We want a soccer-playing humanoid robot the size of a child, for university teams and robotics labs. They buy it through our dealers and look after it themselves, so a student with hand tools has to be able to change a failed drive. Plan on 200 a year. It walks, looks for the ball, kicks, falls over a lot and gets up again on its own. It needs 23 driven axes, a standing height between 1.0 and 1.3 m, and 30 kg with the battery, because one person lifts it off the field by a grip for a whole hand.

It should walk for two hours on a charge. Count on 250 W average from a 48 V pack that changes without tools. The kicking foot should reach 3 m/s, and the robot has to stand on either leg while it lines up the kick. The arms don't grip anything, but each should push with 1 kg at full reach. It plays indoors on artificial turf, so expect loose fibres, and count on 20 g at the trunk in a fall. An emergency stop on the back must cut every drive and leave the computers running, and a fall mustn't press it. It wears a team shirt.

Some things are fixed. The depth camera is 124 x 29 x 26 mm with two M4 holes 95 mm apart, and it has to look around. The two computers are 104 x 102 x 37 mm and 100 x 87 x 55 mm, and both sit on a 90 x 74 mm hole pattern. We mill, turn and assemble in house and have an electronics bench. Around us are the usual suppliers for castings, forgings, mouldings, rubber, sheet metal, gears, printed parts, textiles and finishing.

---

**What walking, kicking and falling ask**

1. **Axes.** Six in each leg, four in each arm, two in the neck and one at the waist make 23. The straight robot stands 558 mm from sole to hip, 420 to the neck's tilt axis and 193 to the crown: 1,171 mm.

2. **Torques.** I work at the 30 kg limit, which is 294 N. Masses of single limbs are assumptions.

| Axis | Worst case | Need, N m | Rated / peak |
|---|---|---|---|
| Knee | rising on two legs, thigh level: 294 x 0.236 / 2 | 35 | 40 / 130 |
| Knee | the same on one leg | 69 | 40 / 130 |
| Hip pitch | 18 kg trunk bent level, centre 0.2 m out, two hips | 18 | 30 / 90 |
| Hip roll | one leg: 18 kg at 0.106 m, swinging leg of 6 kg at 0.212 m | 31 | 20 / 65 |
| Ankle pitch | weight on the toe: 294 x 0.122 | 36 | 24 / 42 |
| Ankle roll | weight on the sole's edge: 294 x 0.05 | 15 | 15 / 24 |
| Shoulder | 1 kg at 0.421 m, arm of 1.5 kg at 0.2 m | 7 | 12 / 36 |
| Neck tilt | 1 kg head at 0.1 m | 1 | 3 / 7 |

Hip yaw and waist carry little weight when upright, and use the same module as the hip roll.

**Twenty-three drives from three cases**

3. **One closed module per axis.** Each holds an outer-rotor motor, a two-stage planetary reducer, two encoders and a driver board, so a team changes a unit and never opens a gearbox. One size for all fails both ways: the 60 mm arm module peaks at 36 N m where the knee needs 69, and a 100 mm module would make the arm thicker than the thigh. I use 14 small (60 x 58 mm), 5 medium (84 x 58) and 4 large (100 x 55).

4. **Ratios.** The knee's 18:1 asks 40 / 18 = 2.2 N m of its motor, which turns at 2,010 rpm for 670 degrees a second. The hip roll, hip yaw and waist get 25:1, arms and ankles 36:1, the neck 10:1.

5. **Output.** A crossed roller bearing of 35, 50 or 60 mm bore carries the link or crank on each module. Three pins drive it: at the knee's peak each takes 130 / (3 x 0.018) = 2.4 kN, or 195 MPa in shear. The link's rim should also clamp the bearing's inner ring, so its height is held to 0.015 mm either way; but the narrowest ring on the deepest carrier shoulder still leaves a gap of 0.06 + 0.015 - 0.04 = 0.035 mm, so the rim or the ring's tolerance must change.

**Legs that land hard**

6. **Forks at knee, hip roll and shoulder roll.** A one-sided knee would put 294 x 0.026 = 8 N m of tilt on its bearing just standing on one leg, and several times that in a landing. A ball bearing opposite the drive shares it. The hip pitch has no fork: its one bearing takes 294 x 0.056 = 16 N m, and a landing's load on it has to be worked out.

7. **Ankle drives in the calf.** A 60 mm case on the roll axis, 30 mm above the sole, would touch the ground. Two modules therefore lie one above the other in the calf and work the heel through cranks and links. Moved together they pitch the foot; moved against each other they roll it. At 42 N m the long link carries about 42 / 0.042 / 2 = 500 N.

8. **Bowed links.** A straight long link would run through the lower module, so it bows 34 mm forward. Bending gives 500 x 34 / 160 = 106 MPa and the pull 10 MPa more, against about 500 MPa yield for 7075; fatigue is still to be calculated.

9. **Ankle joint.** A 42CrMo4 cross carries two 8 mm pins of 100Cr6, 12 mm apart, in needle bearings.

**A trunk round the battery**

10. **Pack.** 39 cells of 3.5 Ah, 13 in series and 3 abreast, hold 39 x 3.5 x 3.6 = 491 Wh. Two abreast would last 1.3 hours. The pack slides in from behind and is held by two sprung latches. A 3 kg pack at 20 g puts about 300 N on each, or 13 MPa of bending in a tongue, of about 45 that PA12 bears. The back cover, which holds the latches, isn't calculated yet.

11. **Frame.** Milled 6061 plates stand round the battery, with the computers on a tray above it. The handle has a 98 x 35 mm opening, and its tongues lie under the top plate, which bears on them in a lift.

12. **Stop.** The button sits in a recess, below the surrounding back. It opens the motor bus only; the computers' converters are ahead of that switch. If this one transistor switch fails closed, the stop no longer cuts the drives: a second must go in series. There are no brakes, and limbs that drop freely can catch a hand. Each driver must therefore short its windings through its own transistors once the bus is cut, on charge kept on its board, so that the motors hold the joints back; the model doesn't have this yet. The robot still slumps, and can still catch a hand; how gently the joints sink, and whether the boards bear a stop in mid-kick, is to be tested.

13. **Head and hands.** The camera's 124 mm sets the 143 mm head. Since nothing is gripped, each arm ends in a 58 mm rubber ball.

**Power and cables across moving joints**

14. One 48 V and CAN branch runs to each limb, chained from module to module. Their loops cross the joints outside, each held at both ends by a screwed hood or a clip. Leg cables are 6 mm, arm cables 4.5 mm.

15. Above 56.5 V a chopper puts braking energy into 3.3 ohm: 17 A, 970 W, for a landing's length only. A fuse and an 80 C cut-out guard the resistor.

**Making 200 a year**

- Module housings, 6061: turned, so that bearing and gear seats come from one chucking, then milled. A casting would still need every seat machined.
- Most limb links, 7075: milled from plate or block, with cutter radii in their pockets.
- Forearms, limb covers, hoods and ears, PA12: sintered, so they need no draft and can follow the modules closely.
- Torso covers, head shells, foot covers and battery case, PC-ABS: moulded. Torso and head skins have 1.2 degrees of draft and walls of 2.3 and 2.8 mm.
- Battery bay, 5052: laser-cut and bent. Soles and foam: die-cut. Ball ends: moulded rubber. Visor: printed resin.
- Bought: motor parts, reducers, bearings, ball joints, cells, computers, camera, fan and plugs.

**Assembly and service**

1. Put reducer, output bearing and clamp ring into the front housing.
2. Press the motor together on its own hub, so no press force passes through gears or output bearing. Slide it in, turning the sun into mesh; dowel and screw the case.
3. Fit encoder magnets, board and cover.
4. Join waist module, pelvis with hip pitch modules, base plate, battery bay, side plates, computers and top plate.
5. Build the legs downward, then the neck.
6. Fit battery, torso covers and shirt, then arms and head.

For service, unscrew the hood, pull the plug and unbolt the module. Hip and shoulder roll are then zeroed with a pin, the other axes in a fixture, which teams need too and which is still to be designed. A knee module comes out only after the outer shank half is off, a hip pitch module only after the leg is off and the pelvis is unbolted from the waist.

**Check against the brief**

| Target | Verdict |
|---|---|
| 23 axes | met |
| 1.0 to 1.3 m | met, 1,171 mm |
| 30 kg | missed: the parts add up to an estimated 33.6 kg |
| Two hours at 250 W | missed narrowly: 1.97 h, without reserve |
| Foot at 3 m/s | to be tested; the knee alone gives 11.7 x 0.292 = 3.4 m/s |
| Standing on one leg | to be tested; within peak torque, above rated |
| Push 1 kg | met, 7 of 12 N m |
| Walking; getting up; 20 g falls; turf fibres | to be tested |
| Camera and computers | met: holes 95 and 90 x 74 mm apart; the camera pans 58 degrees each way |
| Battery change without tools | met, with the shirt lifted |
| Grip for a hand | not shown: 98 x 35 mm, where a broad hand takes about 95; to be tried with the shirt lifted, and widened if tight |
| Team shirt | met, with openings for the stop button and the fan |
| Stop | cuts all 23 drives, but needs the second switch; safety in a fall and the joints' sinking to be tested |
| Drive change with hand tools | to be tested, once there is a zeroing fixture; slowest at the hip pitch |

What must still change:

- The stop needs its second switch and drivers that short their windings, and the output bearings' inner rings need a sure clamp.
- The pack needs a fourth cell abreast: 52 x 3.5 x 3.6 = 655 Wh, or 2.6 hours, for about 0.7 kg more and a larger bay. In 6 x 9 places the cells take 114 x 171 mm instead of 95 x 152; where the power board, its cables and the covers then go has to be worked out.
- That leaves 4.3 kg to lose. Frame, links and module housings must go from aluminium to magnesium, a third lighter, whose chips burn and must be cut without water; which of them stand 20 g in it, and whether that is enough, has to be worked out.

Also open:

- At 33.6 kg the two-leg knee load is 39 of 40 N m rated, too close on an estimated mass; the parts must be weighed.
- A slight lean brings the hip roll on one leg to about 28 N m, still above 20, so the driver allows it only until the winding reads 110 C. How long that lasts has to be worked out; if too short to line up a kick, the hip roll needs a larger motor.
- At 33.6 kg the weight on the toe asks 40 of the ankle's 42 N m. Fully bent, its peaks drop to 28 and 16 N m, too little for that, so its cranks and links or its motors must change. With the toe right down, roll is limited to 10 degrees on one side.
- The driver boards' ceramic capacitors lose capacity at 48 V; bus ripple is still to be tested.

The model that follows has none of these changes yet. They hold up its release, and so do the stop's tests; the stop and the weight come first, because they can hurt whoever stands by or lifts.

design.py (build123d, millimetres) builds the pieces and their assembly, and ends with product, the parts list, where each made piece names the folder of its shop programs. Its other words: bodies: what moves as one, the first standing still; joins: how the copies of a body hold; joints: a tree, each at 0 in the pose drawn; stops: copies that meet at the end of a range; loops: pins that close a linkage; couples: gears, screws, belts and cables; springs: their two ends; cables: drawn only; order: each copy with the way it comes from, and how far; show: about six seconds of the product at work; yearly: how many are made in a year; spec: the ratings, loads, sizes and flows of such a product; drives: what moves each axis; tools: tool points with their payload; balances: it walks, flies, swims or balances; tolerances: datums, sizes and fits that matter, by piece. Part 1 of 5:

FILE: design.py
"""A child-size soccer humanoid with 23 driven axes: x to its left, y to its back, z up. Each piece of a limb is drawn for the left side, in its link's frame."""

import functools
import math
from bisect import bisect
from collections import defaultdict, namedtuple
from contextlib import contextmanager
from itertools import accumulate

from build123d import *


X, Y, Z = Vector(1, 0, 0), Vector(0, 1, 0), Vector(0, 0, 1)

# ---- Skeleton: each axis from the one before it, but both of the neck's from the trunk's origin, which lies on the hip pitch axis
HIP_X, HIP_DROP, YAW_DROP = 106, 20, 82
KNEE_BACK, KNEE_DROP, SHANK, ANKLE_DROP, SOLE_DROP = 14, 134, 280, 12, 30
SHOULDER_X, SHOULDER_Z, SHOULDER_OUT, TWIST_DROP, UPPER_ARM = 106, 335, 47, 60, 147
PAN_Z, TILT_Z = 370, 420

RANGE = {"neck pan": (-58, 58), "neck tilt": (-18, 47), "waist": (-58, 58), "shoulder pitch": (-188, 68), "shoulder roll": (-4, 178), "arm twist": (-128, 128), "elbow": (-138, 0),
         "hip pitch": (-118, 118), "hip roll": (-21, 88), "hip yaw": (-58, 58), "knee": (0, 123), "ankle pitch": (-50, 20), "ankle roll": (-25, 25)}
POSE = {"neck pan": (-7,), "neck tilt": (4,), "waist": (0,), "shoulder pitch": (9, 8), "shoulder roll": (12, 12), "arm twist": (0, 0), "elbow": (-20, -29),
        "hip pitch": (-19, -20), "hip roll": (2, -4), "hip yaw": (4, 0), "knee": (32,)}

# ---- Fits and screws
FIT, SPIGOT, GLUE, GAP, LEAD = 0.04, 0.1, 0.06, 0.3, 0.5  # play of a pilot, of a case's spigot or cover, of a bonded seat, round a cover; lead-in chamfer
K5, N7, SNUG, PRESS = 0.006, 0.015, 0.02, 0.04  # interference of the rotor's bearings inside and outside, twice that of an idler or a dowel, of a gear, washer or race
TIGHT, SLIP, NIP = -0.01, 0.02, 0.04  # a dowel's press hole and slip hole, over its size; how far a link's rim is drawn into the bearing ring that it clamps
PITCH = {2: 0.4, 2.5: 0.45, 3: 0.5, 4: 0.7, 5: 0.8}
CLEARANCE = {2: 2.4, 2.5: 2.9, 2.9: 3.4, 3: 3.4, 4: 4.5, 5: 5.5}
CAP, BUTTON, TAPPING = "ISO4762", "ISO7380", "TAPPING"
HEAD = {(CAP, 2): (3.8, 2), (CAP, 2.5): (4.5, 2.5), (CAP, 3): (5.5, 3), (CAP, 4): (7, 4), (CAP, 5): (8.5, 5),
        (BUTTON, 2.5): (4.7, 1.5), (BUTTON, 3): (5.7, 1.65), (BUTTON, 4): (7.6, 2.2), (BUTTON, 5): (9.5, 2.75), (TAPPING, 2.9): (5.5, 2.4)}
TAPPING_PILOT, BOSS_D, MOULDED_BOSS_D, SKULL_BOSS_D = 2.3, 9, 5.8, 5.5
DRAFT, CORE_DRAFT, LEAST_DRAFT, SHUT_OFF = 1.2, 0.6, 0.52, 3.5  # degrees on a moulding's skin, on its cores, on its longest pins and slides, on edges where steel shuts on steel
GATE_RELIEF = (10, 0.6)  # a shell's rim is set back so long and deep where its mate has the gate's stub
BALL_BEARINGS = {"688": (8, 16, 5, 10.6), "6801": (12, 21, 5, 14.9), "6803": (17, 26, 5, 19.9), "6805": (25, 37, 7, 28.8)}  # bore, outside, width, inner ring
RACE_UNDER, CARRIER_UNDER = 0.06, 0.07  # how far an output bearing's width and the depth of its shoulder on the carrier may lie under size; the one makes up for the other
RIM_BAND = 0.03  # the band on the height of the link's rim that clamps that bearing

# ---- Joint modules: z is the axis, the output face is z = 0, the plug points to -y
Case = namedtuple("Case", "name d length pilot race_d race_w gear_d gear_back nose_back room stator_d magnet_d rotor_d hub_d board_d out_circle out_screw rear_circle rear_screw case_circle case_screw "
                          "clamp_circle clamp_screw lead_r lead_d bearing shank spigot slots pole_pairs")
SMALL = Case("Small", 60, 58, 35, 46, 5, 42.5, 23, 23, 49.5, 43, 46, 48.4, 24, 44, 25, 4, 52.5, 3, 55, 2.5, 53, 2.5, 17, 5.5, "688", 5, 2.5, 12, 7)
MEDIUM = Case("Medium", 84, 58, 50, 66, 8, 62.5, 29.5, 29.5, 73, 64, 68, 70.6, 42, 60, 36, 5, 70, 4, 78, 3, 76, 3, 24.5, 8, "688", 5, 2.5, 24, 14)
LARGE = Case("Large", 100, 55, 60, 76, 8, 72.5, 22, 28, 89.2, 81, 85.6, 88.2, 60, 60, 36, 5, 85, 4, 94, 3, 88, 3, 24.5, 8, "6801", 7, 1.8, 36, 21)
Motor = namedtuple("Motor", "name case stack ratio stator_g rotor_g")
NECK_MOTOR, ARM_MOTOR, ANKLE_MOTOR = Motor("43x10", SMALL, 10, 10, 62, 30), Motor("43x10", SMALL, 10, 36, 62, 30), Motor("43x15", SMALL, 15, 36, 90, 36)
HIP_MOTOR, STRIDE_MOTOR, KNEE_MOTOR = Motor("64x8", MEDIUM, 8, 25, 88, 42), Motor("81x12", LARGE, 12, 18, 215, 85), Motor("81x16", LARGE, 16, 18, 280, 100)
# Output and input stage of each reducer. At the joints' peak torques the flanks bear 1230 to 1460 MPa, at the rated ones 1030 at most
Stage = namedtuple("Stage", "ring ratio planets front back")
STAGES = {10: (Stage(38, 4, 4, 9.5, 16.3), Stage(38, 2.5, 3, 18.1, 21.5)), 36: (Stage(38, 5, 4, 9.5, 16.3), Stage(38, 7.2, 3, 18.1, 21.5)),
          25: (Stage(57, 5, 4, 13.3, 21.3), Stage(57, 5, 3, 23.5, 28)), 18: (Stage(66, 4, 5, 12.8, 20.3), Stage(47, 4.5, 4, 22.3, 26.5))}
GEAR_GAP, GEAR_LEDGE, NOSE_D, CUP_WALL = 0.3, 2, 51.5, 1.5  # the large reducer's input stage lies in a nose, inside the rotor's cup and the stator
FRONT_FACE, RACE_FRONT, LIP_GAP, HUB_RIM = 1, 3, 7, 4  # clamp ring's face and bearing behind the output; clamp ring's bore and a link's boss over the pilot
CLAMP_T, CLAMP_GAP, CLAMP_ANGLES = 3, 0.1, range(0, 360, 60)  # the gap under the clamp ring is what its screws draw on
STACK_BACK, WALL_FRONT, CASE_SEAM = 43.6, 44.1, 46.1  # depths behind the output face
END_TURNS, COIL_GAP, COIL_SIDE = (2.6, 2.9), 0.5, 1  # how far the insulated coils stand out of a stack, in front and behind, where the star point lies; air beyond and beside them
COIL_BACK = STACK_BACK + END_TURNS[1]
KEY_D, KEY_HIGH, KEY_ANGLES = 9, 1.5, range(45, 360, 90)  # round keys on the ring gear
CLOCK_D, CLOCK_OUT, CLOCK_LENGTH = 3, 3, {"back": 20, "flush": 16, "front": 12}  # the dowels that take the motor's reaction: size, how far they stand out
CLOCK_TIGHT, CLOCK_HOLE = CLOCK_D + TIGHT, CLOCK_D + SLIP
CLOCK_POSITION, REGISTER_POSITION = 0.02, 0.025  # the zones in which the front dowel's holes and the registers beside them lie
AIR_GAP, DISC_T, SHAFT_COLLAR, ROD_D = 0.3, 2, 2.4, 2  # the collar is so much wider than the rotor's shaft
SUN_SHANK, KNURL_CLEAR = 10, 1  # how far the sun's shank reaches into the rotor hub, and how far its knurl keeps from the rotor's bearings
SUN_TIPS, ROD_MAGNET, ROD_GRIP = 1, (4, 2), 4  # how much wider the sun's teeth are than their pitch circle; the output's magnet, and how far its hub reaches over the rod
BOARD_T, BOARD_BAY, COVER_T, COVER_PROUD, COVER_POST_D, SPIGOT_WALL = 1.6, 8, 2, 1.5, 6.5, 1.25
LARGE_NOTCH, LARGE_SLOTS = 6.6, (80, 13, 6.5)  # the short case keeps a wall behind its coils: depth of the plug's notch; circle, width and depth of the lightening slots
BOARD_LIFT, BOARD_BOSS_D, PAD_ANGLE, THERMAL_PADS = 1.5, 5.5, 30, {"Small": (8, 14, 16), "Large": (14, 24, 19.5)}  # the board stands on three bosses; pads: across, along, radius
MAGNET_ROOM, BEARING_STEP, ENCODER_GAP, POLE_RING, POLE_BACK = (22, 4.5), 5.5, 1.8, (14, 20, 1.5), 0.8  # the rotor's 14-pole ring: inside, outside, thickness; the steel behind it
BOARD_CIRCLE, BOARD_ANGLES, LEAD_ANGLE = 38, (90, 210, 330), 150
PLUG, LEG_PLUG, PLUG_IN, PLUG_OUT, NOTCH_W = (14.4, 5.3), (22, 10), 12, 6.5, 17.5  # XT30 (2+2) and XT90 (2+2), wide and high
PLUG_PINS, PLUG_PIN_IN = {PLUG: (2.4, (-4.9, 0.1)), LEG_PLUG: (4.5, (-5.5, 5.5))}, 6  # holes for plus and minus: size, places; how far in from the board's edge
LEG_CABLE, ARM_CABLE, LEAD_D, THIN_LEAD, PACK_LEAD = 6, 4.5, 4, 3, 4.5
# A plug's hood: whether its cables run along the axis or across; where it starts, from the module's back; how far its cables lie above the case, and apart; whether it is screwed to the back or the rim
Hood = namedtuple("Hood", "name case along back lift cable apart flanged")
SMALL_HOOD, ANKLE_HOOD = Hood("Small", SMALL, False, 0.1, 5, ARM_CABLE, 4.7, False), Hood("Ankle", SMALL, False, -1, 5, LEG_CABLE, 0, True)
MEDIUM_HOOD, LARGE_HOOD = Hood("Medium", MEDIUM, True, 0.1, 6, LEG_CABLE, 13, False), Hood("Large", LARGE, False, 0.1, 5, LEG_CABLE, 0, False)
HOOD_W, HOOD_L, HOOD_WALL, HOOD_FLOOR, HOOD_PLAY, LID_PLUG = 22, 12.4, 1.3, 1, 0.15, 0.6  # across and along the axis; the splice chamber's wall and floor; play of tongue and lid; how far the lid reaches in
HOOD_TAB, HOOD_SCREW_AT, HOOD_FLANGE, WIRE_WAY = (6.5, 2), 15.5, (7.2, 3), 13.5  # tab and flange: width at a screw, thickness; the way from plug to chamber is as high as the plug
LENS_D, LENS_AT = 3, 5  # the small modules' status lamp shows on both sides, so far from the back
PIN_D, PIN_OUT, PIN_ANGLES, HUB_GRIP = 4, 3.5, (90, 210, 330), 4
REAR_ANGLES, CASE_ANGLES = (60, 120, 240, 300), (30, 150, 210, 330)
FLUTE_R, FLUTE_DEEP, FLUTE_START = 7, 3, 12
RADIAL_AT, RADIAL_ANGLES = 18, (0, 180, 270)
RIM_DOWEL, RIM_DOWEL_AT, RIM_DOWEL_IN = (6, 10), 29, 4  # two of them take the hip pitch module's reaction
HIP_RING, SHOULDER_RING, RING_NOTCH = (70, 64, 0.5), (53, 44, 0.5), 5.4  # outside, inside, thickness; the small ring is notched round the screws and holes of the face

# ---- Pelvis and waist
PELVIS_HALF, PELVIS_SKIN, PELVIS_W, PELVIS_TOP_R, PELVIS_LOW_R, PELVIS_RIB = 58, 55.5, 92, 20, 48, (84, 4)  # its top; its front, back and bottom
PELVIS_WINDOW, HIP_FACE, WAIST_T, WAIST_HOLES = (50, 48), 57, 8, (39, 28)
WAIST_Z = PELVIS_HALF + WAIST_T

# ---- Trunk frame and what it holds
BASE_Z, BASE_T, FRAME_DEPTH = WAIST_Z + MEDIUM.length, 8, 110
SIDE_X, SIDE_T, REBATE, SIDE_TOP, SIDE_TOP_DEPTH = 76, 6, 1.5, 374, 68
TOP_T, TOP_DEPTH, TRAY_Z, TRAY_T, TRAY_FRONT, TRAY_BACK, TRAY_NOSE = 8, 76, 233, 6, -92, 108, 108
SOCKET_D, SOCKET_WALL, SOCKET_CIRCLE = 72, 5, 66
HAND_HOLE, HANDLE_FRONT, HANDLE_BAR, HANDLE_T, HANDLE_TONGUE, CABLE_SLOT = (98, 35), 56, 12, 10, (31, 45), (20, 51)  # tongues: from and to x; the neck cables' slot: half its width, its back
PACK_W, PACK_H, PACK_FRONT, PACK_BACK, PACK_WALL, PACK_CORNER, PANEL_T = 102, 96, -62, 96.5, 1.6, (43.5, 39, 12), 15  # corner: where it steps in, and its screw block's depth
PACK_Z = BASE_Z + BASE_T + PACK_H / 2
BAY_WALL, BAY_PLAY, BAY_BACK, BAY_FOOT, BAY_FOOT_FRONT, STANDOFF = 1.5, 0.7, 70, 67, -40, (4.2, 8)
CELL_D, CELL_PITCH, CELL_PLACES = 18.55, 19, (5, 8)  # the largest 3.5 Ah 18650 cell, in stock holders
CELLS, PACK_BMS, BMS_BACK = (CELL_PLACES[0] * CELL_PITCH, CELL_PLACES[1] * CELL_PITCH, 67.6), (70, 110, 5), PACK_BACK - 8
PACK_ROOM, PACK_PAD, PACK_PLAY = CELLS[1] + 1.4, (90, 26, 2), 0.8
CELL_Y, CELL_TOP, CELL_WAY = PACK_BACK - PACK_ROOM + CELLS[1] / 2, PACK_Z + CELLS[2] / 2, (-36, (CELL_PITCH - CELLS[1]) / 2, 15)  # all leads leave the block through its empty place: x, y, diameter
INSULATOR_T, CELL_FRAME_T, CELL_FRAME_PLAY, CELL_FRAME_BAR, PACK_FUSE, PACK_FUSE_AT = 0.5, 1.5, 0.1, (8, 6), (10, 12, 6), (-24, -32)  # the frame's side bars: width, height
PACK_PLUG, PACK_PLUG_UP, PACK_PINS, PACK_NOSE, PACK_EARS, PACK_FRONT_T = (16, 13, 8), 39.4, (7.2, 4.5), (13, 9, 6), (32, 3), 3  # XT60: body and nose are wide, long, high; the plug's ears wide, thick
PLUG_FLOAT, PLUG_SHORT, SOCKET_EAR_T, SOCKET_SCREW_X = 0.8, 2, 4.5, 13  # the plug floats so much each way, and stays so far short of the socket's floor
PACK_TRAVEL, PACK_STOP, BUFFER, BAY_PAD, BAY_PAD_Y = 1, (60, 13, 8.5), (42, 7, 4), (30, 6, 1), (-52, 66)  # from the latches to the hard stop; the stop's width, depth and height; foam, as cut
GAUGE, GAUGE_UP, GAUGE_SEAT, GAUGE_BUTTON, GAUGE_LAMPS, PANEL_SKIN = (68, 20), 29, 4, -18, (-6, 2, 10, 18), 3
LATCH_X, LATCH_L, LATCH_H, LATCH_T, LATCH_TRAVEL, TONGUE, LATCH_PLATE_T, SPRING = 46, 20, 20, 9, 4.5, (9, 5), 1.5, (5, 0.5, 15, 20)  # spring: outside, wire, fitted, free
POWER_BOARD, POWER_HOLES, FUSE_PEG = (116, 80), (41, 30), (-19.5, 35)
BRANCHES = {"left arm": (58, 6, 90), "right arm": (-58, 6, -90), "neck": (-58, 35, -90), "left leg": (24, -40, 0), "waist": (0, -40, 0), "right leg": (-24, -40, 0)}  # plugs at the board's edge: x, y, angle
TERMINALS = {"motion supply": (52, 37), "vision supply": (52, -12), "bus": (-52, -9), "stop": (52, -25), "brake": (-51, -27), "cut-out": (-51.5, -36.3)}
BAY_FRONT = PACK_FRONT - 3
POWER_Y = BAY_FRONT - STANDOFF[1]
MOTION_PC, MOTION_PC_Y, VISION_PC, VISION_PC_Y, PC_HOLES = (104, 102, 37), -41, (100, 87, 55), 56, (45, 37)
IMU, IMU_X, SPEAKER, SPEAKER_Z = (22, 36, 10), 59, (40, 9), 105
RESISTOR, RESISTOR_HOLES, RESISTOR_X = (29, 50, 16), (10.7, 19.85), -59  # a 50 W resistor in its aluminium case
CUT_OUT, CUT_OUT_LUG = (5, 12, 4), (6.6, 0.5, 4.5)  # its thermal switch; the switch's ring lug: diameter, thickness, from hole to body
WELL_W, WELL_Y, WELL_Z, NECK_CABLE_Y, ARM_CABLE_AT = 128, 40, 328, 44, (48, 340)
STOP, STOP_RECESS, STOP_THREAD, STOP_BODY = (32, 101.5, 307), (52, 34), 16, 24  # the mushroom lies sunk in the back, so a fall can't press it; two fingers reach round it to turn it free
FAN, FAN_HOLES, FAN_X, FAN_Y, FAN_Z, FAN_BORE = (60, 10), 50, -28, 113.5, 288, 57
CLIP_GRIP, CLIP_BAND, CLIP_W, CLIP_REACH, LEG_CLIP, ARM_CLIP = 0.3, 1, 8, 9, (0, 136), (44, 302)  # a clip is so much smaller than its cable; those on the side plates, at y, z
# Jersey, outside: z, right, left, front, back, fullness, seam
TORSO = [(33, -120, 120, -110, 108, (2.8, 3), 0), (50, -115, 115, -110, 109, (2.8, 3.1), 0), (85, -107, 107, -109, 113, (2.8, 3.4), 0), (140, -104, 104, -109, 120, (2.9, 3.6), 0), (200, -105, 105, -109, 125, (2.9, 3.6), 0),
         (255, -112, 112, -110, 129, (2.8, 3.6), 0), (283, -118, 118, -110, 130, (2.8, 3.5), 0), (296, -121, 121, -105, 130, (2.8, 3.3), 0), (335, -127, 127, -87, 125, (2.7, 3), 0),
         (358, -125, 125, -72, 115, (2.7, 3), 0), (375, -117, 117, -58, 96, (2.7, 3), 0), (382, -93, 93, -53, 73, 2.8, 0), (386, -60, 60, -49, 53, 2.2, 0), (393, -44, 44, -43, 44, 2, 0)]
CLOTH, SLEEVE_X, NECKLINE = 1, 114, 388  # sleeves, hem and the back of the neck are trimmed straight
SCOOP_D, SCOOP_Z, HEM, HEM_PROUD = 120, 370, 18, 0.4  # the front neckline's arc and its lowest point; the band that is sewn along the hem
COVER_WALL, COVER_X, COVER_FLOOR, NECK_HOLE, WAIST_HOLE, SHELL_BOLTS_Z = 2.3, 110, 70, 83, (100, 32, 42), (148, 280)  # the covers under the jersey
COVER_FILLET, COVER_GATE_Z, WAIST_TAPER = 1.2, 230, 3  # inside corners; the gates' height; how far the waist's notch narrows each side
HIP_ARCH = (54, 20)  # from where, and how far, the covers' floor rises over a lifted thigh

# ---- Legs
ROLL_FACE, HIP_EAR_BACK, HIP_WALL, YOKE_T, YOKE_LEDGE = 37, 33, (34, -46), 7, 4
HIP_YOKE_D, HIP_YOKE_T, HIP_YOKE_W, HIP_YOKE_R = 90, 16, 60, 27
KNEE_FACE, KNEE_EAR_T, KNEE_EAR_R, THIGH_PLUG, KNEE_PLUG_ANGLE = 33, 10, 48, 22, 30
THIGH = [(-140, -42, 42, -44, 44, 6, 0), (-118, -43, 43, -46, 45, 5, 0), (-96, -44, 44, -46, 45, 3, 0), (-78, -44.5, 44.5, -44.5, 44.5, 2, 0), (-47, -44.5, 44.5, -44.5, 44.5, 2, 0)]  # rows as for the jersey
THIGH_WALL, THIGH_BACK_END, THIGH_SEAM, THIGH_GROOVE, THIGH_LUG = 2, -81, -73, (-68, 0.8, 0.6), (4, 8, -63, -50)  # groove: z, width, depth; lugs: proud, long, from and to z
SHANK_EAR_T, SHANK_EAR_R, KNEE_CLEAR, KNEE_HOOD_CLEAR, SHANK_STEP, SHANK_FRONT, SHANK_RIB = 9, 46, 55, 62, -65, -38, 10
CALF_FACE, CALF_WALL, CALF_R, CALF_END, CALF_PILOT, CALF_UPPER, CALF_LOWER = 21, (19, 25), 35, -216, 3, (22, -100), (14, -164)  # the two ankle modules' axes at y, z
JUMPER_AT, JUMPER_NOTCH, JUMPER_POST = (46.5, -132), (26, 10.5), (5, -145, -129)  # the jumper's seat at y, z; its notch: width, corner; its post: thickness, from and to z
FORK_X, FORK_R, FORK_ROOT = (10.1, 19), 11, -248
SHANK_BOLTS, SHANK_DOWELS = [(-31, -58), (-29, -146), (4, -207), (0, -238)], [(-32.5, -98), (-12, -207)]  # y, z
DOWEL_FLOAT = 0.5  # the lower dowel stands in a slot of the outer half, which runs so far each way along the line of the two
SHIN = [(-246, -19, 19, -26, -10, 3.5, -18), (-215, -22, 22, -35, -16, 3.5, -25.5), (-180, -26, 26, -44, -24, 3.5, -34), (-135, -31, 31, -49, -28, 3.5, -38.5), (-90, -33, 33, -50, -27, 3.5, -38.5), (-44, -33, 33, -48, -29, 3.5, -38.5)]
CRANK, CRANK_FACE, CRANK_T, CRANK_TIP, CRANK_REST = 46, 26, 7, 8, (2, 16)  # the cranks' angles below forward, with the foot square
BALL_D, BALL_NECK, BALL_FOOT, BALL_IN, BALL_OUT, RACE_D = 13, 7, 10, 8, 6, 16  # spherical bearing GE8C between its spacers
LINK_T, LINK_EYE, LINK_W, LINK_BOW, LINK_SLOT, LINK_SLOTS = 5, 11, 14, (34, 10), (4, 22), (4, 2)  # slots: width and length; how many in each link
HEEL_Y, HEEL_Z, HEEL_W, HEEL_R = 42, 20, 54, 8
CROSS_W, CROSS_L, CROSS_R, ANKLE_PIN, NEEDLE, THRUST = 19, 23, 8.5, 8, (8, 12, 8), (8.1, 15, 1)  # needle bearing and thrust washer: bore, outside, width
CUP_SEAT, THRUST_IN = 11.97, 0.5  # HK0808 in light metal: 12 R6; half of a washer lies in the cross
PITCH_PIN_L, ROLL_PIN_L, PIN_GROOVE, PIN_END, PIN_SCREW, DOG_POINT = 36, 40, (6.2, 2.6), 0.4, (4, 5), (2.5, 1.25)  # the pins' groove, the set screw and its point: diameter, length
SPOT_FACE = 6  # the flat on the cross's slope, from which the pitch pin's set screw is drilled
LUG_T, LUG_R, CLEVIS_T, CLEVIS_FRONT = 8, 10, 7, -34
TOE, HEEL, FOOT_W, TOE_R, HEEL_CORNER, SOLE_T, FOOT_PLATE_T = -122, 101, 100, 42, 30, 4, 6
FOOT = [(-26, 0, 0), (-3, 1, 1), (2, 4, 7), (10, 9, 62)]  # z, step in at the sides, step in at the toe
FOOT_WALL, FOOT_OPENING = 2, (88, -54, 64)  # width, front, back

# ---- Arms
ARM_ROLL_FACE, ARM_EAR_T, ARM_WALL_X, ARM_WALL_HALF = 33, 7, 5, 22
ARM_YOKE_D, ARM_YOKE_T, ARM_YOKE_W, ARM_YOKE_R = 62, 14, 52, 22
ELBOW_FACE, ELBOW_TOP_T, ELBOW_WEB, ELBOW_EAR_T, ELBOW_EAR_TOP, ELBOW_CHEEK, ELBOW_PLATE_T = 32, 6, 16, 7.5, -94, 8, 6  # the frame inside the sleeve
SLEEVE = [(-140, -27, 33, -27, 30, 3, 0), (-112, -29, 34, -27, 31, 2.8, 0), (-90, -32, 33, -31, 32, 2.2, 0), (-72, -32.5, 32.5, -32.5, 32.5, 2, 0), (-56, -32.5, 32.5, -32.5, 32.5, 2, 0)]
SLEEVE_WALL, BARREL_D, BARREL_X, ELBOW_LAMP = 2, 65, (-20, 36.5), (-15, -30, (3.5, 8, 2))  # the lamp: x, degrees above forward, size
ELBOW_CAP, ELBOW_CAP_SEAT = (37.6, 3.4, 2), (38, 1)  # diameter, thickness, width of its raised rim; its recess
FOREARM_WALL, FOREARM_TOP, WRIST, BALL_AT, HAND_D, WRIST_D = 3, -48, -162, -214, 58, 44
FOREARM = [(WRIST, -20.5, 20.5, -20.5, 20.5, 2, 0), (-130, -22, 22, -22, 22, 2, 0), (-90, -26, 26, -25.5, 25.5, 2.2, 0), (-62, -27, 27, -26, 26, 2.4, 0), (FOREARM_TOP, -26, 26, -25, 25, 2.4, 0)]
BRIDGE_TOP, BRIDGE_Y, TONGUE_W, TONGUE_END, CORE_D, CORE_FLANGE, CORE_SPIGOT = -36, (6, 18), 20, -96, 30, 2, (20, 4)  # inside forearm and ball

# ---- Neck and head
TILT_FACE, NECK_EAR_T, NECK_D, NECK_LIFT, NECK_COVER_D, POST_T = 29, 6, 66, 6, 64, 6
POST_FLANGE, NECK_CAP = (8, 12, 10), (56, 1.6)  # the flange behind the camera plate: thickness, its end in x, half its notch
HEAD_ROWS = [(26, -31, 31, -80, -12, 3, -26), (40, -48, 48, -89, 10, (2.4, 3.4), -26), (62, -61, 61, -94, 33, (2.6, 4), -26), (88, -69, 69, -97, 49, (3, 5.5), -26), (112, -71.5, 71.5, -98, 56, (3, 7), -26),
             (193, -71.5, 71.5, -99.5, 56, (2.8, 6.5), -26)]
HEAD_CROWN, HEAD_WALL, VISOR_T, HEAD_SEAM, NECK_OPENING = 62, 2.8, 1.3, -26, (39, 53, -36)  # the last row closes as a dome of this height
HEAD_GATE_Z = 42  # the shells' gates lie under the jaw
VISOR_TOP, VISOR_LOW, VISOR_BACK, VISOR_LIP = 146, 55, -58, (4, 2)  # the lip round the visor: width, how far it stands forward
CAMERA, CAMERA_Y, CAMERA_Z, CAMERA_HOLES, CAMERA_PLATE = (124, 26, 29), -69, 120, 95, (108, 60, 4)
EAR_AT, EAR_TURN, EAR_LEAN, EAR_D, EAR_HOLE, EAR_RING = (69, 12, 102), 13, 6, 54, 18, (44, 35, 1)
MIC = (56, 3, 14)


# ================================================================ Outlines, holes and lofts


def polar(d, angles):
    return [(d / 2 * math.cos(math.radians(a)), d / 2 * math.sin(math.radians(a))) for a in angles]


def corners(x, y):
    return [(x, y), (-x, y), (-x, -y), (x, -y)]


def at_x(x):
    """Sketch plane (y, z); it extrudes toward +x."""
    return Plane.YZ.offset(x)


def at_y(y):
    """Sketch plane (x, z); it extrudes toward -y."""
    return Plane.XZ.offset(-y)


def at_z(z):
    return Plane.XY.offset(z)


def seat(origin, out, side):
    """A face at origin that looks along out, with its -y toward side."""
    return Plane(origin, x_dir=Vector(out).cross(Vector(side)), z_dir=out)


def behind(face, depth=0):
    """The face that lies depth behind this one and looks the other way."""
    return Plane(face.origin - face.z_dir * depth, x_dir=-face.x_dir, z_dir=-face.z_dir)


def belt(*wheels):
    """The outline of a belt that runs anticlockwise round wheels (x, y, r); a negative r presses on it from outside."""
    runs = []
    for (ax, ay, ar), (bx, by, br) in zip(wheels, wheels[1:] + wheels[:1]):
        way = math.atan2(by - ay, bx - ax) + math.asin((ar - br) / math.hypot(bx - ax, by - ay))
        out = Vector(math.sin(way), -math.cos(way))
        runs.append((Vector(ax, ay) + out * ar, Vector(bx, by) + out * br))
    edges = []
    for (a, b), (c, _) in zip(runs, runs[1:] + runs[:1]):
        edges.append(Edge.make_line(a, b))
        if (c - b).length > 1e-6:
            edges.append(Edge.make_tangent_arc(b, b - a, c))
    return Face(Wire(edges))


def outline(*points):
    """An anticlockwise polygon through (x, y) or (x, y, corner radius)."""
    wheels = []
    for before, p, after in zip(points[-1:] + points[:-1], points, points[1:] + points[:1]):
        here, r = Vector(*p[:2]), p[2] if len(p) > 2 else 0
        u, v = (Vector(*before[:2]) - here).normalized(), (Vector(*after[:2]) - here).normalized()
        centre = here + (u + v).normalized() * r / math.sin(math.acos(u.dot(v)) / 2)
        wheels.append((centre.X, centre.Y, math.copysign(r, v.cross(u).Z)))
    return belt(*wheels)


def rooted(half, z, r, up=1):
    """Wheels for a belt that grows out of the level z with a fillet on each side; up is the side on which the level's metal lies."""
    edge = [(half, z - up * r, -r), (half + 0.5, z, 0), (half + 0.5, z + up, 0)]
    return [(up * x, y, r) for x, y, r in edge] + [(-up * x, y, r) for x, y, r in edge[::-1]]


def rectangle(x0, x1, y0, y1, r=0):
    return outline((x0, y0, r), (x1, y0, r), (x1, y1, r), (x0, y1, r))


def circle(d, at=(0, 0)):
    return Face(Wire.make_circle(d / 2, Plane.XY.move(Pos(*at))))


def make_annulus(outside, inside):
    return Face(circle(outside).outer_wire(), [circle(inside).outer_wire()])


def pad(plane, face, amount, mode=Mode.ADD):
    extrude(plane * face, amount=amount, dir=plane.z_dir, mode=mode)


def pocket(plane, face, amount):
    pad(plane, face, amount, Mode.SUBTRACT)


def chamfered(profile):
    """A turned profile (diameter, z) or (diameter, z, chamfer) as plain (radius, z) corners."""
    points, out = [Vector(p[0] / 2, p[1]) for p in profile], []
    for k, p in enumerate(profile):
        ends = (points[k - 1], points[(k + 1) % len(points)]) if len(p) > 2 else ()
        out += [points[k] + (end - points[k]).normalized() * p[2] for end in ends] or [points[k]]
    return [(p.X, p.Y) for p in out]


def spun(profile):
    return Solid.revolve(Face(Wire.make_polygon([(r, 0, z) for r, z in chamfered(profile)])), 360, Axis.Z)


def turn(*profile):
    with BuildSketch(Plane.XZ) as half:
        Polygon(*chamfered(profile), align=None)
    revolve(half.sketch, Axis.Z)


def bore(face, points, *steps, lead=0, above=0):
    """Stepped holes (diameter, depth) into a face, with a lead-in chamfer; above clears a curved face."""
    profile = [(0, above), (steps[0][0] + 2 * lead, above)] + [(steps[0][0], -lead)] * bool(lead)
    for (d, depth), after in zip(steps, [*steps[1:], (0, 0)]):
        profile += [(d, -depth), (after[0], -depth)]
    tool = spun(profile)
    add([face.location * Pos(*p) * tool for p in points], mode=Mode.SUBTRACT)


class Bolts(namedtuple("Bolts", "kind size length face points grip spare", defaults=[0])):
    """Screws across a joint face that looks toward their heads, which bear grip above it; spare is the thread or pilot hole past their tips, where room is short."""

    def clear(self, sunk=0):
        """Clearance holes, and counterbores that reach sunk above the heads' seats."""
        steps = [(math.ceil(HEAD[self.kind, self.size][0] * 2 + 0.5) / 2, sunk)] * bool(sunk)
        bore(self.face.offset(self.grip + sunk), self.points, *steps, (CLEARANCE[self.size], sunk + self.grip + 0.001))

    def depths(self):
        """Of a blind hole's thread and of its core, with room under the tip."""
        held, spare = self.length - self.grip, self.spare or math.ceil(3 * PITCH[self.size] + 0.1) / 2
        return held + spare, held + 2 * spare

    def tap(self, through=0, above=0):
        """Tapped holes, blind or through so much; pilot holes for tapping screws."""
        if self.kind == TAPPING:
            return bore(self.face, self.points, (TAPPING_PILOT, self.length - self.grip + (self.spare or 2)), above=above)
        steps = [(self.size, through)] if through else zip((self.size, self.size - PITCH[self.size]), self.depths())
        bore(self.face, self.points, *steps, above=above)

    def under(self, depth):
        """The same screws at a joint face that lies depth further from their heads."""
        return self._replace(face=self.face.offset(-depth), grip=self.grip + depth)

    def bosses(self, d, length, draft=0):
        """Columns round the screws, from the joint face toward the heads (away from them if length is negative); draft widens them on the way."""
        return [self.face.location * Pos(*p) * spun([(0, 0), (d, 0), (d + 2 * abs(length) * math.tan(math.radians(draft)), length), (0, length)]) for p in self.points]

    def wells(self, depth, more=0):
        """Moulded counterbores for the heads; more gives what lies so far round them."""
        return self._replace(face=self.face.offset(self.grip - more)).bosses(HEAD[self.kind, self.size][0] + 0.7 + 2 * more, depth, CORE_DRAFT)


def section(x, y0, y1, z0, z1, n, mid, side, slope):
    """The outline across X at x: y0 to y1 wide at height mid, z0 to z1 high. n: 2 an ellipse, 6 nearly square; (above, below) if they differ. Both halves lean in from mid by slope."""
    y, half, edges = (y0 + y1) / 2, (y1 - y0) / 2, []
    for high, power in zip((z1 - mid, z0 - mid), n if isinstance(n, tuple) else (n, n)):
        lean, turns = min(slope * abs(high), 0.6 * half), [k * math.pi / 400 for k in range(401)]
        rise = [abs(math.sin(t)) ** (2 / power) if 0 < k < 400 else 0 for k, t in enumerate(turns)]
        fine = [Vector(x, y + (half - lean * r) * math.copysign(abs(math.cos(t)) ** (2 / power), math.cos(t)), mid + high * r) for t, r in zip(turns, rise)]
        run = [0, *accumulate((b - a).length for a, b in zip(fine, fine[1:]))]
        spots = [(bisect(run, s := run[-1] * k / 12) - 1, s) for k in range(1, 12)]
        points = [fine[0], *(fine[i] + (fine[i + 1] - fine[i]) * ((s - run[i]) / (run[i + 1] - run[i])) for i, s in spots), fine[-1]]
        ways = [Vector(0, -lean, way * high).normalized() * (run[-1] / 12) for way in (1, -1)]
        edges.append(Edge.make_spline(points, ways, parameters=list(range(13)), scale=False))
    return Wire([edges[side < 0], Edge.make_line((x, y0, mid), (x, y1, mid))] if side else edges)


def domed(row, depth):
    """Rows that close an end over depth, and grow round toward the tip."""
    x, y0, y1, z0, z1, n, mid = row
    y = (y0 + y1) / 2
    return [(x + depth * (1 - math.sqrt(1 - f * f)), y + (y0 - y) * f, y + (y1 - y) * f, mid + (z0 - mid) * f, mid + (z1 - mid) * f, tuple(2 + (v - 2) * f ** 9 for v in n), mid)
            for f in (0.08, 0.2, 0.3, 0.4, 0.5, 0.6, 0.7, 0.8, 0.87, 0.93, 0.98, 1)]


def even(rows):
    """Rows at even steps, on curves that pass through the given ones and never overshoot them."""
    flat = [(*r[:5], *(r[5] if isinstance(r[5], tuple) else (r[5], r[5])), r[6]) for r in rows]
    steps = [math.hypot(b[0] - a[0], max(abs(v - u) for u, v in zip(a[1:5], b[1:5]))) for a, b in zip(flat, flat[1:])]
    rates = [[(v - u) / h for u, v in zip(a, b)] for a, b, h in zip(flat, flat[1:], steps)]
    slopes = [rates[0], *([2 * p * q / (p + q) if p * q > 0 else 0 for p, q in zip(a, b)] for a, b in zip(rates, rates[1:])), rates[-1]]
    out, count = [], min(max(round(sum(steps) / 11), 20), 40)
    for i in range(count):
        s, k = i * sum(steps) / (count - 1), 0
        while k < len(steps) - 1 and s > steps[k]:
            s, k = s - steps[k], k + 1
        t, h = s / steps[k], steps[k]
        r = [(1 + 2 * t) * (1 - t) ** 2 * a + t * (1 - t) ** 2 * h * p + t * t * (3 - 2 * t) * b + t * t * (t - 1) * h * q for a, b, p, q in zip(flat[k], flat[k + 1], slopes[k], slopes[k + 1])]
        out.append((*r[:5], (r[5], r[6]), r[7]))
    return out


def inset(rows, wall):
    """Rows that lie wall inside the given ones, measured square to the skin."""
    out = []
    for k, row in enumerate(rows):
        a, b = rows[max(k - 1, 0)], rows[min(k + 1, len(rows) - 1)]
        angles = [math.atan2((b[i] - a[i]) * (1 if i % 2 else -1), b[0] - a[0]) for i in range(1, 5)]
        sink = wall * sum(math.sin(t) for t in angles) / 4
        steps = [(wall - sink * math.sin(t)) / math.cos(t) for t in angles]
        out.append((row[0] - sink, *(row[i + 1] + s * (-1 if i % 2 else 1) for i, s in enumerate(steps)), *row[5:]))
    return out


UPRIGHT = Plane((0, 0, 0), x_dir=Z, z_dir=Y)


def body(rows, wall=0.0, side=0, crown=None, room=False, draft=0.0):
    """A smooth upright solid through rows, or wall inside them. side: -1 its front half, 1 its back half. A room runs 1 past the seam and past its open ends."""
    rows = even(rows[:-1] + domed(rows[-1], -crown)[::-1] if crown else rows)
    rows = inset(rows, wall) if wall else rows
    if room:
        rows = [(*r[:6], r[6] - side) for r in rows]
        past = lambda a, b, reach: (*(u + (u - v) * reach for u, v in zip(a[:5], b[:5])), *a[5:])
        rows = [past(rows[0], rows[1], 0.6), *rows, *([] if crown else [past(rows[-1], rows[-2], 0.6)])]
    near = [(rows[max(k - 1, 0)], rows[min(k + 1, len(rows) - 1)]) for k in range(len(rows))]
    steep = [min(math.hypot(1, (b[2] - a[2]) / (b[0] - a[0])), 6) for a, b in near]
    return Solid.make_loft([UPRIGHT * section(*r, side, math.tan(math.radians(draft)) * s) for r, s in zip(rows, steep)])


def block(x0, x1, y0, y1, z0, z1):
    return Solid.make_box(x1 - x0, y1 - y0, z1 - z0, Plane((x0, y0, z0)))


def prism(plane, face, amount):
    return Solid.extrude(plane * face, plane.z_dir * amount)


def drafted(plane, face, amount, angle=DRAFT):
    """A prism that narrows as it leaves the plane; it widens if the angle is negative."""
    shift = -abs(amount) * math.tan(math.radians(angle))
    ends = [face.outer_wire(), face.outer_wire().offset_2d(shift, kind=Kind.INTERSECTION)]
    return Solid.make_loft([plane.offset(z) * wire for z, wire in zip((0, amount), ends)], ruled=True)


def gate_relief(side, seam, z):
    """The front shell (side -1) is gated on the right of its rim, the back one on the left; this is the room that a shell leaves for its mate's stub."""
    long, deep = GATE_RELIEF
    return block(*sorted((0, -side * 150)), seam - deep, seam + deep, z - long / 2, z + long / 2)


def right_hand(make):
    """The mirrored piece, for the right limb."""
    with BuildPart() as p:
        add(make())
        mirror(about=Plane.YZ, mode=Mode.REPLACE)
    return p.part


# ================================================================ Joint modules
MODULE = Plane.XY


def board_face(case, at=MODULE):
    return behind(at, case.length - BOARD_BAY)


def disc_front(case):
    return case.gear_back + 0.5


def hub_front(case):
    return case.nose_back + 0.5


def housing_face(at=MODULE):
    return at.offset(-FRONT_FACE - CLAMP_T - CLAMP_GAP)


def spigot_d(case):
    return case.board_d + 1 + 2 * SPIGOT_WALL


def coil_ring(case, more=0):
    """The end windings' inside and outside diameter, or those of what lies so far round them."""
    return case.hub_d + 6 - 2 * more, case.stator_d - 3 + 2 * more


def notch_depth(case):
    return LARGE_NOTCH if case is LARGE else BOARD_BAY


def race_back(case):
    return RACE_FRONT + case.race_w


def shaft_end(case):
    return case.length - BOARD_BAY - ENCODER_GAP


def bearings_back(case):
    return case.length - BOARD_BAY - BEARING_STEP


def bearings_front(case):
    return bearings_back(case) - 2 * BALL_BEARINGS[case.bearing][2]


def output_bolts(case, at=MODULE):
    angles = (30, 150, 270) if case is SMALL else range(0, 360, 60)
    return Bolts(BUTTON, case.out_screw, 2 * case.out_screw + 2, at, polar(case.out_circle, angles), HUB_GRIP)


def rear_bolts(case, at=MODULE, more=0):
    """Screws into a module's back; more lengthens them for a thicker flange."""
    kind, length, grip, spare = {SMALL: (BUTTON, 10, 4, 0), MEDIUM: (CAP, 12, 5, 0), LARGE: (CAP, 12, 6, 1.1)}[case]
    return Bolts(kind, case.rear_screw, length + more, behind(at, case.length), polar(case.rear_circle, REAR_ANGLES), grip + more, spare)


def front_bolts(at=MODULE):
    """Screws through a link and the clamp ring into a small module's front."""
    return Bolts(BUTTON, 3, 12, at.offset(-FRONT_FACE), polar(SMALL.clamp_circle, CASE_ANGLES), 3)


def clamp_bolts(case, at=MODULE):
    return Bolts(BUTTON, case.clamp_screw, 6, housing_face(at), polar(case.clamp_circle, CLAMP_ANGLES), 1.4)


def rim_face(case, angle, depth, at=MODULE):
    """A place on the case's outside."""
    return Plane(at.location * Rot(0, 0, angle) * Pos(case.d / 2, 0, -depth) * Rot(0, 90, 0))


def radial_bolts(at=MODULE):
    return [Bolts(BUTTON, 5, 12, rim_face(LARGE, a, RADIAL_AT, at), [(0, 0)], 4.5) for a in RADIAL_ANGLES]


def rim_dowel_faces(at=MODULE):
    return [rim_face(LARGE, a, RIM_DOWEL_AT, at) for a in (0, 180)]


def lens_faces(at=MODULE):
    return [rim_face(SMALL, a, SMALL.length - LENS_AT, at) for a in (0, 180)]


def hood_bolts(case, at=MODULE):
    return Bolts(BUTTON, 2.5, 6, rim_face(case, 270, case.length - HOOD_SCREW_AT, at), [(0, 0)], HOOD_TAB[1])


def flange_bolts(at=MODULE):
    """An ankle module is held at its front, so its hood has the two threads in its back that lie beside the plug."""
    bolts = rear_bolts(SMALL, at)
    return bolts._replace(length=8, grip=HOOD_FLANGE[1], points=bolts.points[2:])


def case_bolts(case, at=MODULE):
    return Bolts(CAP, case.case_screw, 10, behind(at, CASE_SEAM), polar(case.case_circle, CASE_ANGLES), 4)


def clock_place(case):
    """The dowel that runs through both housings and into the link, opposite the plug."""
    return 0, case.case_circle / 2


FRONT_CLOCK = (0, SMALL.clamp_circle / 2)


def zero_place(case):
    """The hole in a module's face that a zeroing pin finds through the yoke. The axes without a yoke are zeroed in a fixture that holds the straight pose."""
    return FRONT_CLOCK if case is SMALL else clock_place(case)


def cover_bolts(face=Plane.XY):
    return Bolts(CAP, 2, 10, face, polar(BOARD_CIRCLE, BOARD_ANGLES), 7.2)


def hub(case, at, reach=0, sunk=0):
    """A link's seat on a module's output: the pilot, whose rim clamps the bearing's inner ring, three pin holes and the screws."""
    pad(at.offset(-RACE_FRONT - NIP), circle(case.pilot + HUB_RIM), RACE_FRONT + NIP + reach)
    bore(behind(at, RACE_FRONT + NIP), [(0, 0)], (case.pilot, RACE_FRONT + NIP), lead=LEAD)
    bore(behind(at), polar(case.out_circle, PIN_ANGLES), (PIN_D, HUB_GRIP + sunk), lead=0.3)
    output_bolts(case, at).clear(sunk)


def rear_seat(case, at, sunk=0, more=0, ways=(1,), bolts=None):
    """A link's seat on a module's back: a recess for its spigot, four screws and the dowel's hole; a link for either side has two of these."""
    bore(at.offset(-case.length), [(0, 0)], (spigot_d(case), case.spigot + 0.2), lead=0.3)
    bore(at.offset(-case.length), [(0, way * clock_place(case)[1]) for way in ways], (CLOCK_HOLE, CLOCK_OUT + 1))
    (bolts or rear_bolts(case, at, more)).clear(sunk)


def front_seat(at, pilot, thick):
    """A wall's seat on a small module's face: a pilot for the case, the bore for the hub, the dowel's hole and four sunk screws."""
    bore(behind(at, FRONT_FACE + pilot), [(0, 0)], (SMALL.d, pilot), (SMALL.pilot + LIP_GAP + 1, pilot + thick), lead=0.3)
    bore(behind(at, FRONT_FACE), [FRONT_CLOCK], (CLOCK_HOLE, thick))
    front_bolts(at).clear(thick - front_bolts().grip)


def idler_stub(face, bearing, lift):
    """A stub for the ball bearing opposite the drive, with a shoulder under the inner ring."""
    d, _, width, ring = BALL_BEARINGS[bearing]
    add(face.location * spun([(0, 0), (ring - 0.4, 0), (ring - 0.4, lift), (d + SNUG / 2, lift), (d + SNUG / 2, lift + width, LEAD), (0, lift + width)]))


def idler_seat(face, bearing, thick):
    """The outer ring slides in, finds the module's axis and is bonded there."""
    _, d, width, _ = BALL_BEARINGS[bearing]
    bore(face, [(0, 0)], (d + GLUE, width), (d - 3, thick), lead=LEAD)


def key_places(case):
    return polar(case.gear_d + 2 * KEY_HIGH - KEY_D, KEY_ANGLES)

def front_profile(c):
    """Reducer and output bearing go in from the front. The bearing's rings fit size on size, and are clamped."""
    d, face, ledge = c.d - FIT, housing_face().origin.Z, GEAR_LEDGE - c.gear_back
    return [(c.race_d, face, 0.3), (d, face, 0.3), (d, -CASE_SEAM, 0.3), (c.room, -CASE_SEAM, LEAD), (c.room, -c.gear_back), (c.gear_d - GEAR_LEDGE, -c.gear_back), (c.gear_d - GEAR_LEDGE, ledge),
            (c.gear_d, ledge), (c.gear_d, -race_back(c), 0.3), (c.race_d, -race_back(c))]


def make_front_housing(case):
    with BuildPart() as p:
        turn(*front_profile(case))
        for at in polar(case.d + 2 * (FLUTE_R - FLUTE_DEEP), REAR_ANGLES if case is LARGE else CLAMP_ANGLES):  # cooling flutes; they end square
            pocket(at_z(-CASE_SEAM), circle(2 * FLUTE_R, at), CASE_SEAM - FLUTE_START)
        for at in key_places(case):
            pocket(MODULE, circle(KEY_D, at), GEAR_LEDGE - case.gear_back)
        case_bolts(case).tap()
        clamp_bolts(case).tap()
        hood_bolts(case).tap(through=(case.d - case.room) / 2 + 0.5)
        bore(behind(MODULE, CASE_SEAM), [clock_place(case)], (CLOCK_HOLE, CLOCK_LENGTH["back"] - CLOCK_OUT - case.length + CASE_SEAM + 1))
        if case is SMALL:
            front_bolts().under(CLAMP_T + CLAMP_GAP).tap()
            bore(housing_face(), [FRONT_CLOCK], (CLOCK_TIGHT, CLOCK_LENGTH["front"] - CLOCK_OUT - CLAMP_T + 1))
        if case is MEDIUM:
            bore(housing_face(), [zero_place(case)], (CLOCK_HOLE, 5))
        if case is LARGE:
            for bolts in radial_bolts():
                bolts.tap()
            for face in rim_dowel_faces():
                bore(face, [(0, 0)], (RIM_DOWEL[0] + SLIP, RIM_DOWEL_IN + 0.6))
    return p.part


def clamp_profile(c):
    lip, d, back = c.pilot + LIP_GAP, c.d - FIT, -FRONT_FACE - CLAMP_T
    return [(lip, -FRONT_FACE, 0.3), (d, -FRONT_FACE, 0.3), (d, back, 0.2), (c.race_d + SNUG, back, 0.2), (c.race_d + SNUG, -RACE_FRONT), (lip, -RACE_FRONT)]


def make_clamp_ring(case):
    """It is centred on the output bearing's outer ring, and presses that against the housing's shoulder."""
    face = at_z(-FRONT_FACE)
    with BuildPart() as p:
        turn(*clamp_profile(case))
        clamp_bolts(case).clear(CLAMP_T + CLAMP_GAP - clamp_bolts(case).grip)
        if case is SMALL:
            bore(face, front_bolts().points, (CLEARANCE[front_bolts().size], CLAMP_T))
        if case is not LARGE:
            bore(face, [zero_place(case)], (CLOCK_HOLE if case is SMALL else CLEARANCE[CLOCK_D], CLAMP_T))
    return p.part


def back_profile(c):
    seat_d = BALL_BEARINGS[c.bearing][1] - N7
    front, seats, board, d = -disc_front(c) - DISC_T - 0.5, -hub_front(c) - DISC_T - 0.5, BOARD_BAY - c.length, c.d - FIT
    cup = NOSE_D + 2 * CUP_WALL + 2
    mouth = [(seat_d, seats, LEAD), (cup, seats), (cup, front)] if c is LARGE else [(seat_d, front, LEAD)]
    spigot, top, shoulder = spigot_d(c) - FIT, -c.length - c.spigot, c.hub_d + 3
    return [*mouth, (c.hub_d - GLUE, front, LEAD), (c.hub_d - GLUE, -STACK_BACK), (shoulder, -STACK_BACK), (shoulder, -WALL_FRONT), (c.room - SPIGOT, -WALL_FRONT, 0.3),
            (c.room - SPIGOT, -CASE_SEAM), (d, -CASE_SEAM, 0.3), (d, -c.length, LEAD), (spigot, -c.length), (spigot, top, 0.2), (c.board_d + 1, top, 0.2), (c.board_d + 1, board), (MAGNET_ROOM[0], board),
            (MAGNET_ROOM[0], board + MAGNET_ROOM[1]), (round(seat_d) - 2, board + MAGNET_ROOM[1]), (round(seat_d) - 2, -bearings_back(c)), (seat_d, -bearings_back(c))]


def board_floor(case):
    """What is milled away under the board, so that only its three bare screw lands touch metal."""
    if case is not SMALL:
        return circle(case.board_d) - [circle(BOARD_BOSS_D, at) for at in cover_bolts().points]
    floor = circle(case.board_d) - [belt((x, y, BOARD_BOSS_D / 2), (2 * x, 2 * y, BOARD_BOSS_D / 2)) for x, y in cover_bolts().points]
    return fillet([v for v in floor.vertices() if abs(Vector(v).length - case.board_d / 2) < 0.01 and v.Y], 1.6).face()


def make_back_housing(case):
    closing, rear, board = case_bolts(case), behind(MODULE, case.length), board_face(case)
    wall, ((x, y),) = case.length - BOARD_BAY - WALL_FRONT, polar(2 * case.lead_r, [LEAD_ANGLE])
    with BuildPart() as p:
        turn(*back_profile(case))
        pocket(at_z(-WALL_FRONT), make_annulus(*coil_ring(case, COIL_SIDE)[::-1]), WALL_FRONT - COIL_BACK - COIL_GAP)  # the trough for the end windings
        closing.clear()
        r = HEAD[CAP, case.case_screw][0] / 2 + 0.5
        for at in closing.points:  # open pockets for the case screws' heads
            pocket(closing.face.offset(closing.grip), belt((*at, r), (1.2 * at[0], 1.2 * at[1], r)), case.length)
        pocket(rear.offset(-notch_depth(case)), rectangle(-NOTCH_W / 2, NOTCH_W / 2, -case.d, 0), notch_depth(case) + case.spigot)  # the plug's notch
        pocket(board, BOARD_FLOORS[case], -BOARD_LIFT)
        if case is LARGE:  # lightening slots; the phase leads' way runs out to the windings
            ring, wide, deep = LARGE_SLOTS
            for angle in (0, 180):
                pocket(rear, belt(*((*at, wide / 2) for at in polar(ring, (angle - 16, angle + 16)))), -deep)
            pocket(board.offset(2), belt((x, y, case.lead_d / 2), (*polar(coil_ring(case)[0], [LEAD_ANGLE])[0], case.lead_d / 2)), -case.length)
        else:
            bore(board, [(x, y)], (case.lead_d, wall))
        rear_bolts(case).tap()
        bore(rear, [clock_place(case)], (CLOCK_TIGHT, case.length - CASE_SEAM))
        cover_bolts(board).tap(through=wall * (case is SMALL))
        if case is SMALL:
            for face in lens_faces():
                bore(face, [(0, 0)], (LENS_D + GLUE + FIT, (case.d - case.board_d) / 2))
    return p.part


BOARD_FLOORS = {case: board_floor(case) for case in (SMALL, MEDIUM, LARGE)}


def rotor_profile(c):
    d = BALL_BEARINGS[c.bearing][0]
    front, floor, collar, end = -disc_front(c), -hub_front(c), -bearings_front(c), -shaft_end(c)
    disc, cup = [(c.magnet_d - GLUE, front), (c.magnet_d - GLUE, front - DISC_T, 0.3)], NOSE_D + 1
    if c is LARGE:
        disc = [(cup, floor), (cup, front), *disc, (cup + 2 * CUP_WALL, front - DISC_T), (cup + 2 * CUP_WALL, floor - DISC_T, 0.3)]
    return [(c.shank, floor, 0.3), *disc, (d + SHAFT_COLLAR, floor - DISC_T), (d + SHAFT_COLLAR, collar), (d + K5, collar), (d + K5, end, 0.3), (c.shank, end)]


def make_rotor_hub(case):
    circle_d, hole = (34, 12) if case is LARGE else (round(0.6 * case.magnet_d), round(case.magnet_d / 4.5) + 0.5)
    with BuildPart() as p:
        turn(*rotor_profile(case))
        bore(at_z(-hub_front(case)), polar(circle_d, range(0, 360, 60)), (hole, DISC_T))
    return p.part


def make_board_cover(case):
    with BuildPart() as p:
        top = BOARD_BAY + COVER_PROUD
        turn((0, top - COVER_T), (case.board_d + 1 - SPIGOT, top - COVER_T), (case.board_d + 1 - SPIGOT, top, LEAD), (0, top))
        for at in cover_bolts().points:
            pad(at_z(BOARD_T), circle(COVER_POST_D, at), top - COVER_T - BOARD_T)
        cover_bolts().clear(top - cover_bolts().grip)
    return p.part


def plug_holes(size, x, y, angle):
    d, pins = PLUG_PINS[size]
    return d, [tuple((Pos(x, y) * Rot(0, 0, angle) * Pos(pin, PLUG_PIN_IN)).position)[:2] for pin in pins]


def phase_holes(case):
    """For leads of 1 and of 2.5 mm2."""
    (d, ring), ((x, y),) = (1.6, 3.4) if case is SMALL else (2.4, 4.4), polar(2 * case.lead_r, [LEAD_ANGLE])
    return d, [(x + u, y + v) for u, v in polar(ring, (0, 120, 240))]


def make_driver_board(case):
    with BuildPart() as p:
        pad(Plane.XY, circle(case.board_d), BOARD_T)
        for d, points in (plug_holes(PLUG, 0, -case.board_d / 2, 0), phase_holes(case)):
            bore(at_z(BOARD_T), points, (d, BOARD_T))
        bore(at_z(BOARD_T), cover_bolts().points, (2.2, BOARD_T))
    return p.part


def make_thermal_pad(case):
    """It takes the board's heat into the housing, and is drawn as squeezed."""
    across, along, r = THERMAL_PADS[case.name]
    with BuildPart() as p:
        pad(Plane(Rot(0, 0, PAD_ANGLE)), rectangle(r - across / 2, r + across / 2, -along / 2, along / 2, 1), -BOARD_LIFT)
    return p.part


def make_stator(motor):
    """A tooth's coil builds a quarter of the slot pitch: 2.3 on the small stator, 1.8 on the medium and 1.6 on the large one."""
    c, front = motor.case, motor.stack - STACK_BACK
    (inner, outer), crown = coil_ring(c), front + END_TURNS[0]
    with BuildPart() as p:
        turn((c.hub_d, front), (inner, front), (inner, crown), (outer, crown), (outer, front), (c.stator_d, front), (c.stator_d, -STACK_BACK),
             (outer, -STACK_BACK), (outer, -COIL_BACK), (inner, -COIL_BACK), (inner, -STACK_BACK), (c.hub_d, -STACK_BACK, 0.3))
        with BuildSketch(at_z(-COIL_BACK)):
            with PolarLocations(c.stator_d / 2, c.slots, 180 / c.slots):
                Rectangle(c.stator_d - inner - 1, 1)
        extrude(amount=crown + COIL_BACK, mode=Mode.SUBTRACT)
    return p.part


def make_rotor_ring(motor):
    c, front = motor.case, motor.stack - STACK_BACK
    step, bore_d = -disc_front(c) - DISC_T, c.stator_d + 2 * AIR_GAP
    with BuildPart() as p:
        turn((c.magnet_d, -disc_front(c)), (c.rotor_d, -disc_front(c)), (c.rotor_d, -STACK_BACK), (bore_d, -STACK_BACK), (bore_d, front), (c.magnet_d - 1, front), (c.magnet_d - 1, step), (c.magnet_d, step))
    return p.part


def sun_d(stage):
    """Teeth are drawn as pitch circles, and both stages' planets as one with the output"""
    return round(stage.ring / (stage.ratio - 1), 1)


def sun_collar(stage):
    """The land for the lip seal is wider than the sun's teeth, so that these pass the lip as the motor goes in."""
    return math.ceil(sun_d(stage) + SUN_TIPS)


def make_ring_gear(motor):
    """The reducer's case. Its back wall and the lip seal on the sun's collar keep the grease from the motor; the seal is drawn as one with the wall"""
    c, (last, first) = motor.case, STAGES[motor.ratio]
    front, ledge, seal, step = -race_back(c) - 0.1, GEAR_LEDGE - c.gear_back, sun_collar(first) + 0.1, c.gear_d - GEAR_LEDGE - 0.2
    nose = [(NOSE_D, -c.gear_back), (NOSE_D, -c.nose_back, 0.3)] if c is LARGE else []
    shelf = [(first.ring, -last.back - GEAR_GAP), (last.ring, -last.back - GEAR_GAP)] if c is LARGE else []
    with BuildPart() as p:
        turn((0, front), (c.gear_d + PRESS, front), (c.gear_d + PRESS, ledge, 0.3), (step, ledge), (step, -c.gear_back), *nose, (0, -c.nose_back))
        for at in key_places(c):
            pad(at_z(front), circle(KEY_D - FIT, at), ledge + LEAD - front)
        add(spun([(0, 0), (0, -c.length), (seal, -c.length), (seal, -first.back - GEAR_GAP), (first.ring, -first.back - GEAR_GAP), *shelf, (last.ring, 0)]), mode=Mode.SUBTRACT)
    return p.part


def make_carrier(motor):
    c, (last, first) = motor.case, STAGES[motor.ratio]
    flange, web, sun = c.pilot + 2.5, first.ring - 1, sun_d(last) - 0.4
    with BuildPart() as p:
        turn((0, 0), (c.pilot - FIT, 0, LEAD), (c.pilot - FIT, -RACE_FRONT), (c.pilot, -RACE_FRONT), (c.pilot, -race_back(c)), (flange, -race_back(c)), (flange, GEAR_GAP - last.front),
             (ROD_D, GEAR_GAP - last.front), (ROD_D, -last.front), (sun, -last.front), (sun, -last.back - GEAR_GAP), (web, -last.back - GEAR_GAP), (web, GEAR_GAP - first.front), (ROD_D, GEAR_GAP - first.front),
             (ROD_D, ROD_MAGNET[1] - shaft_end(c), 0.3), (0, ROD_MAGNET[1] - shaft_end(c)))
        for stage in (last, first):  # planets on their pins
            planet = (stage.ring - sun_d(stage)) / 2
            for at in polar(stage.ring - planet, range(90, 450, 360 // stage.planets)):
                pad(at_z(-stage.back), circle(planet - 0.4, at), stage.back - stage.front)
                pad(at_z(-stage.front), circle(round(0.4 * planet), at), GEAR_GAP)
        for at in polar(c.out_circle, PIN_ANGLES):
            add(Pos(*at) * spun([(0, 0), (PIN_D - FIT, 0), (PIN_D - FIT, PIN_OUT, LEAD), (0, PIN_OUT)]))
        bore(MODULE, output_bolts(c).points, (c.out_screw, carrier_thread(c)))
    return p.part


def carrier_thread(case):
    return output_bolts(case).length - HUB_GRIP + 1.5
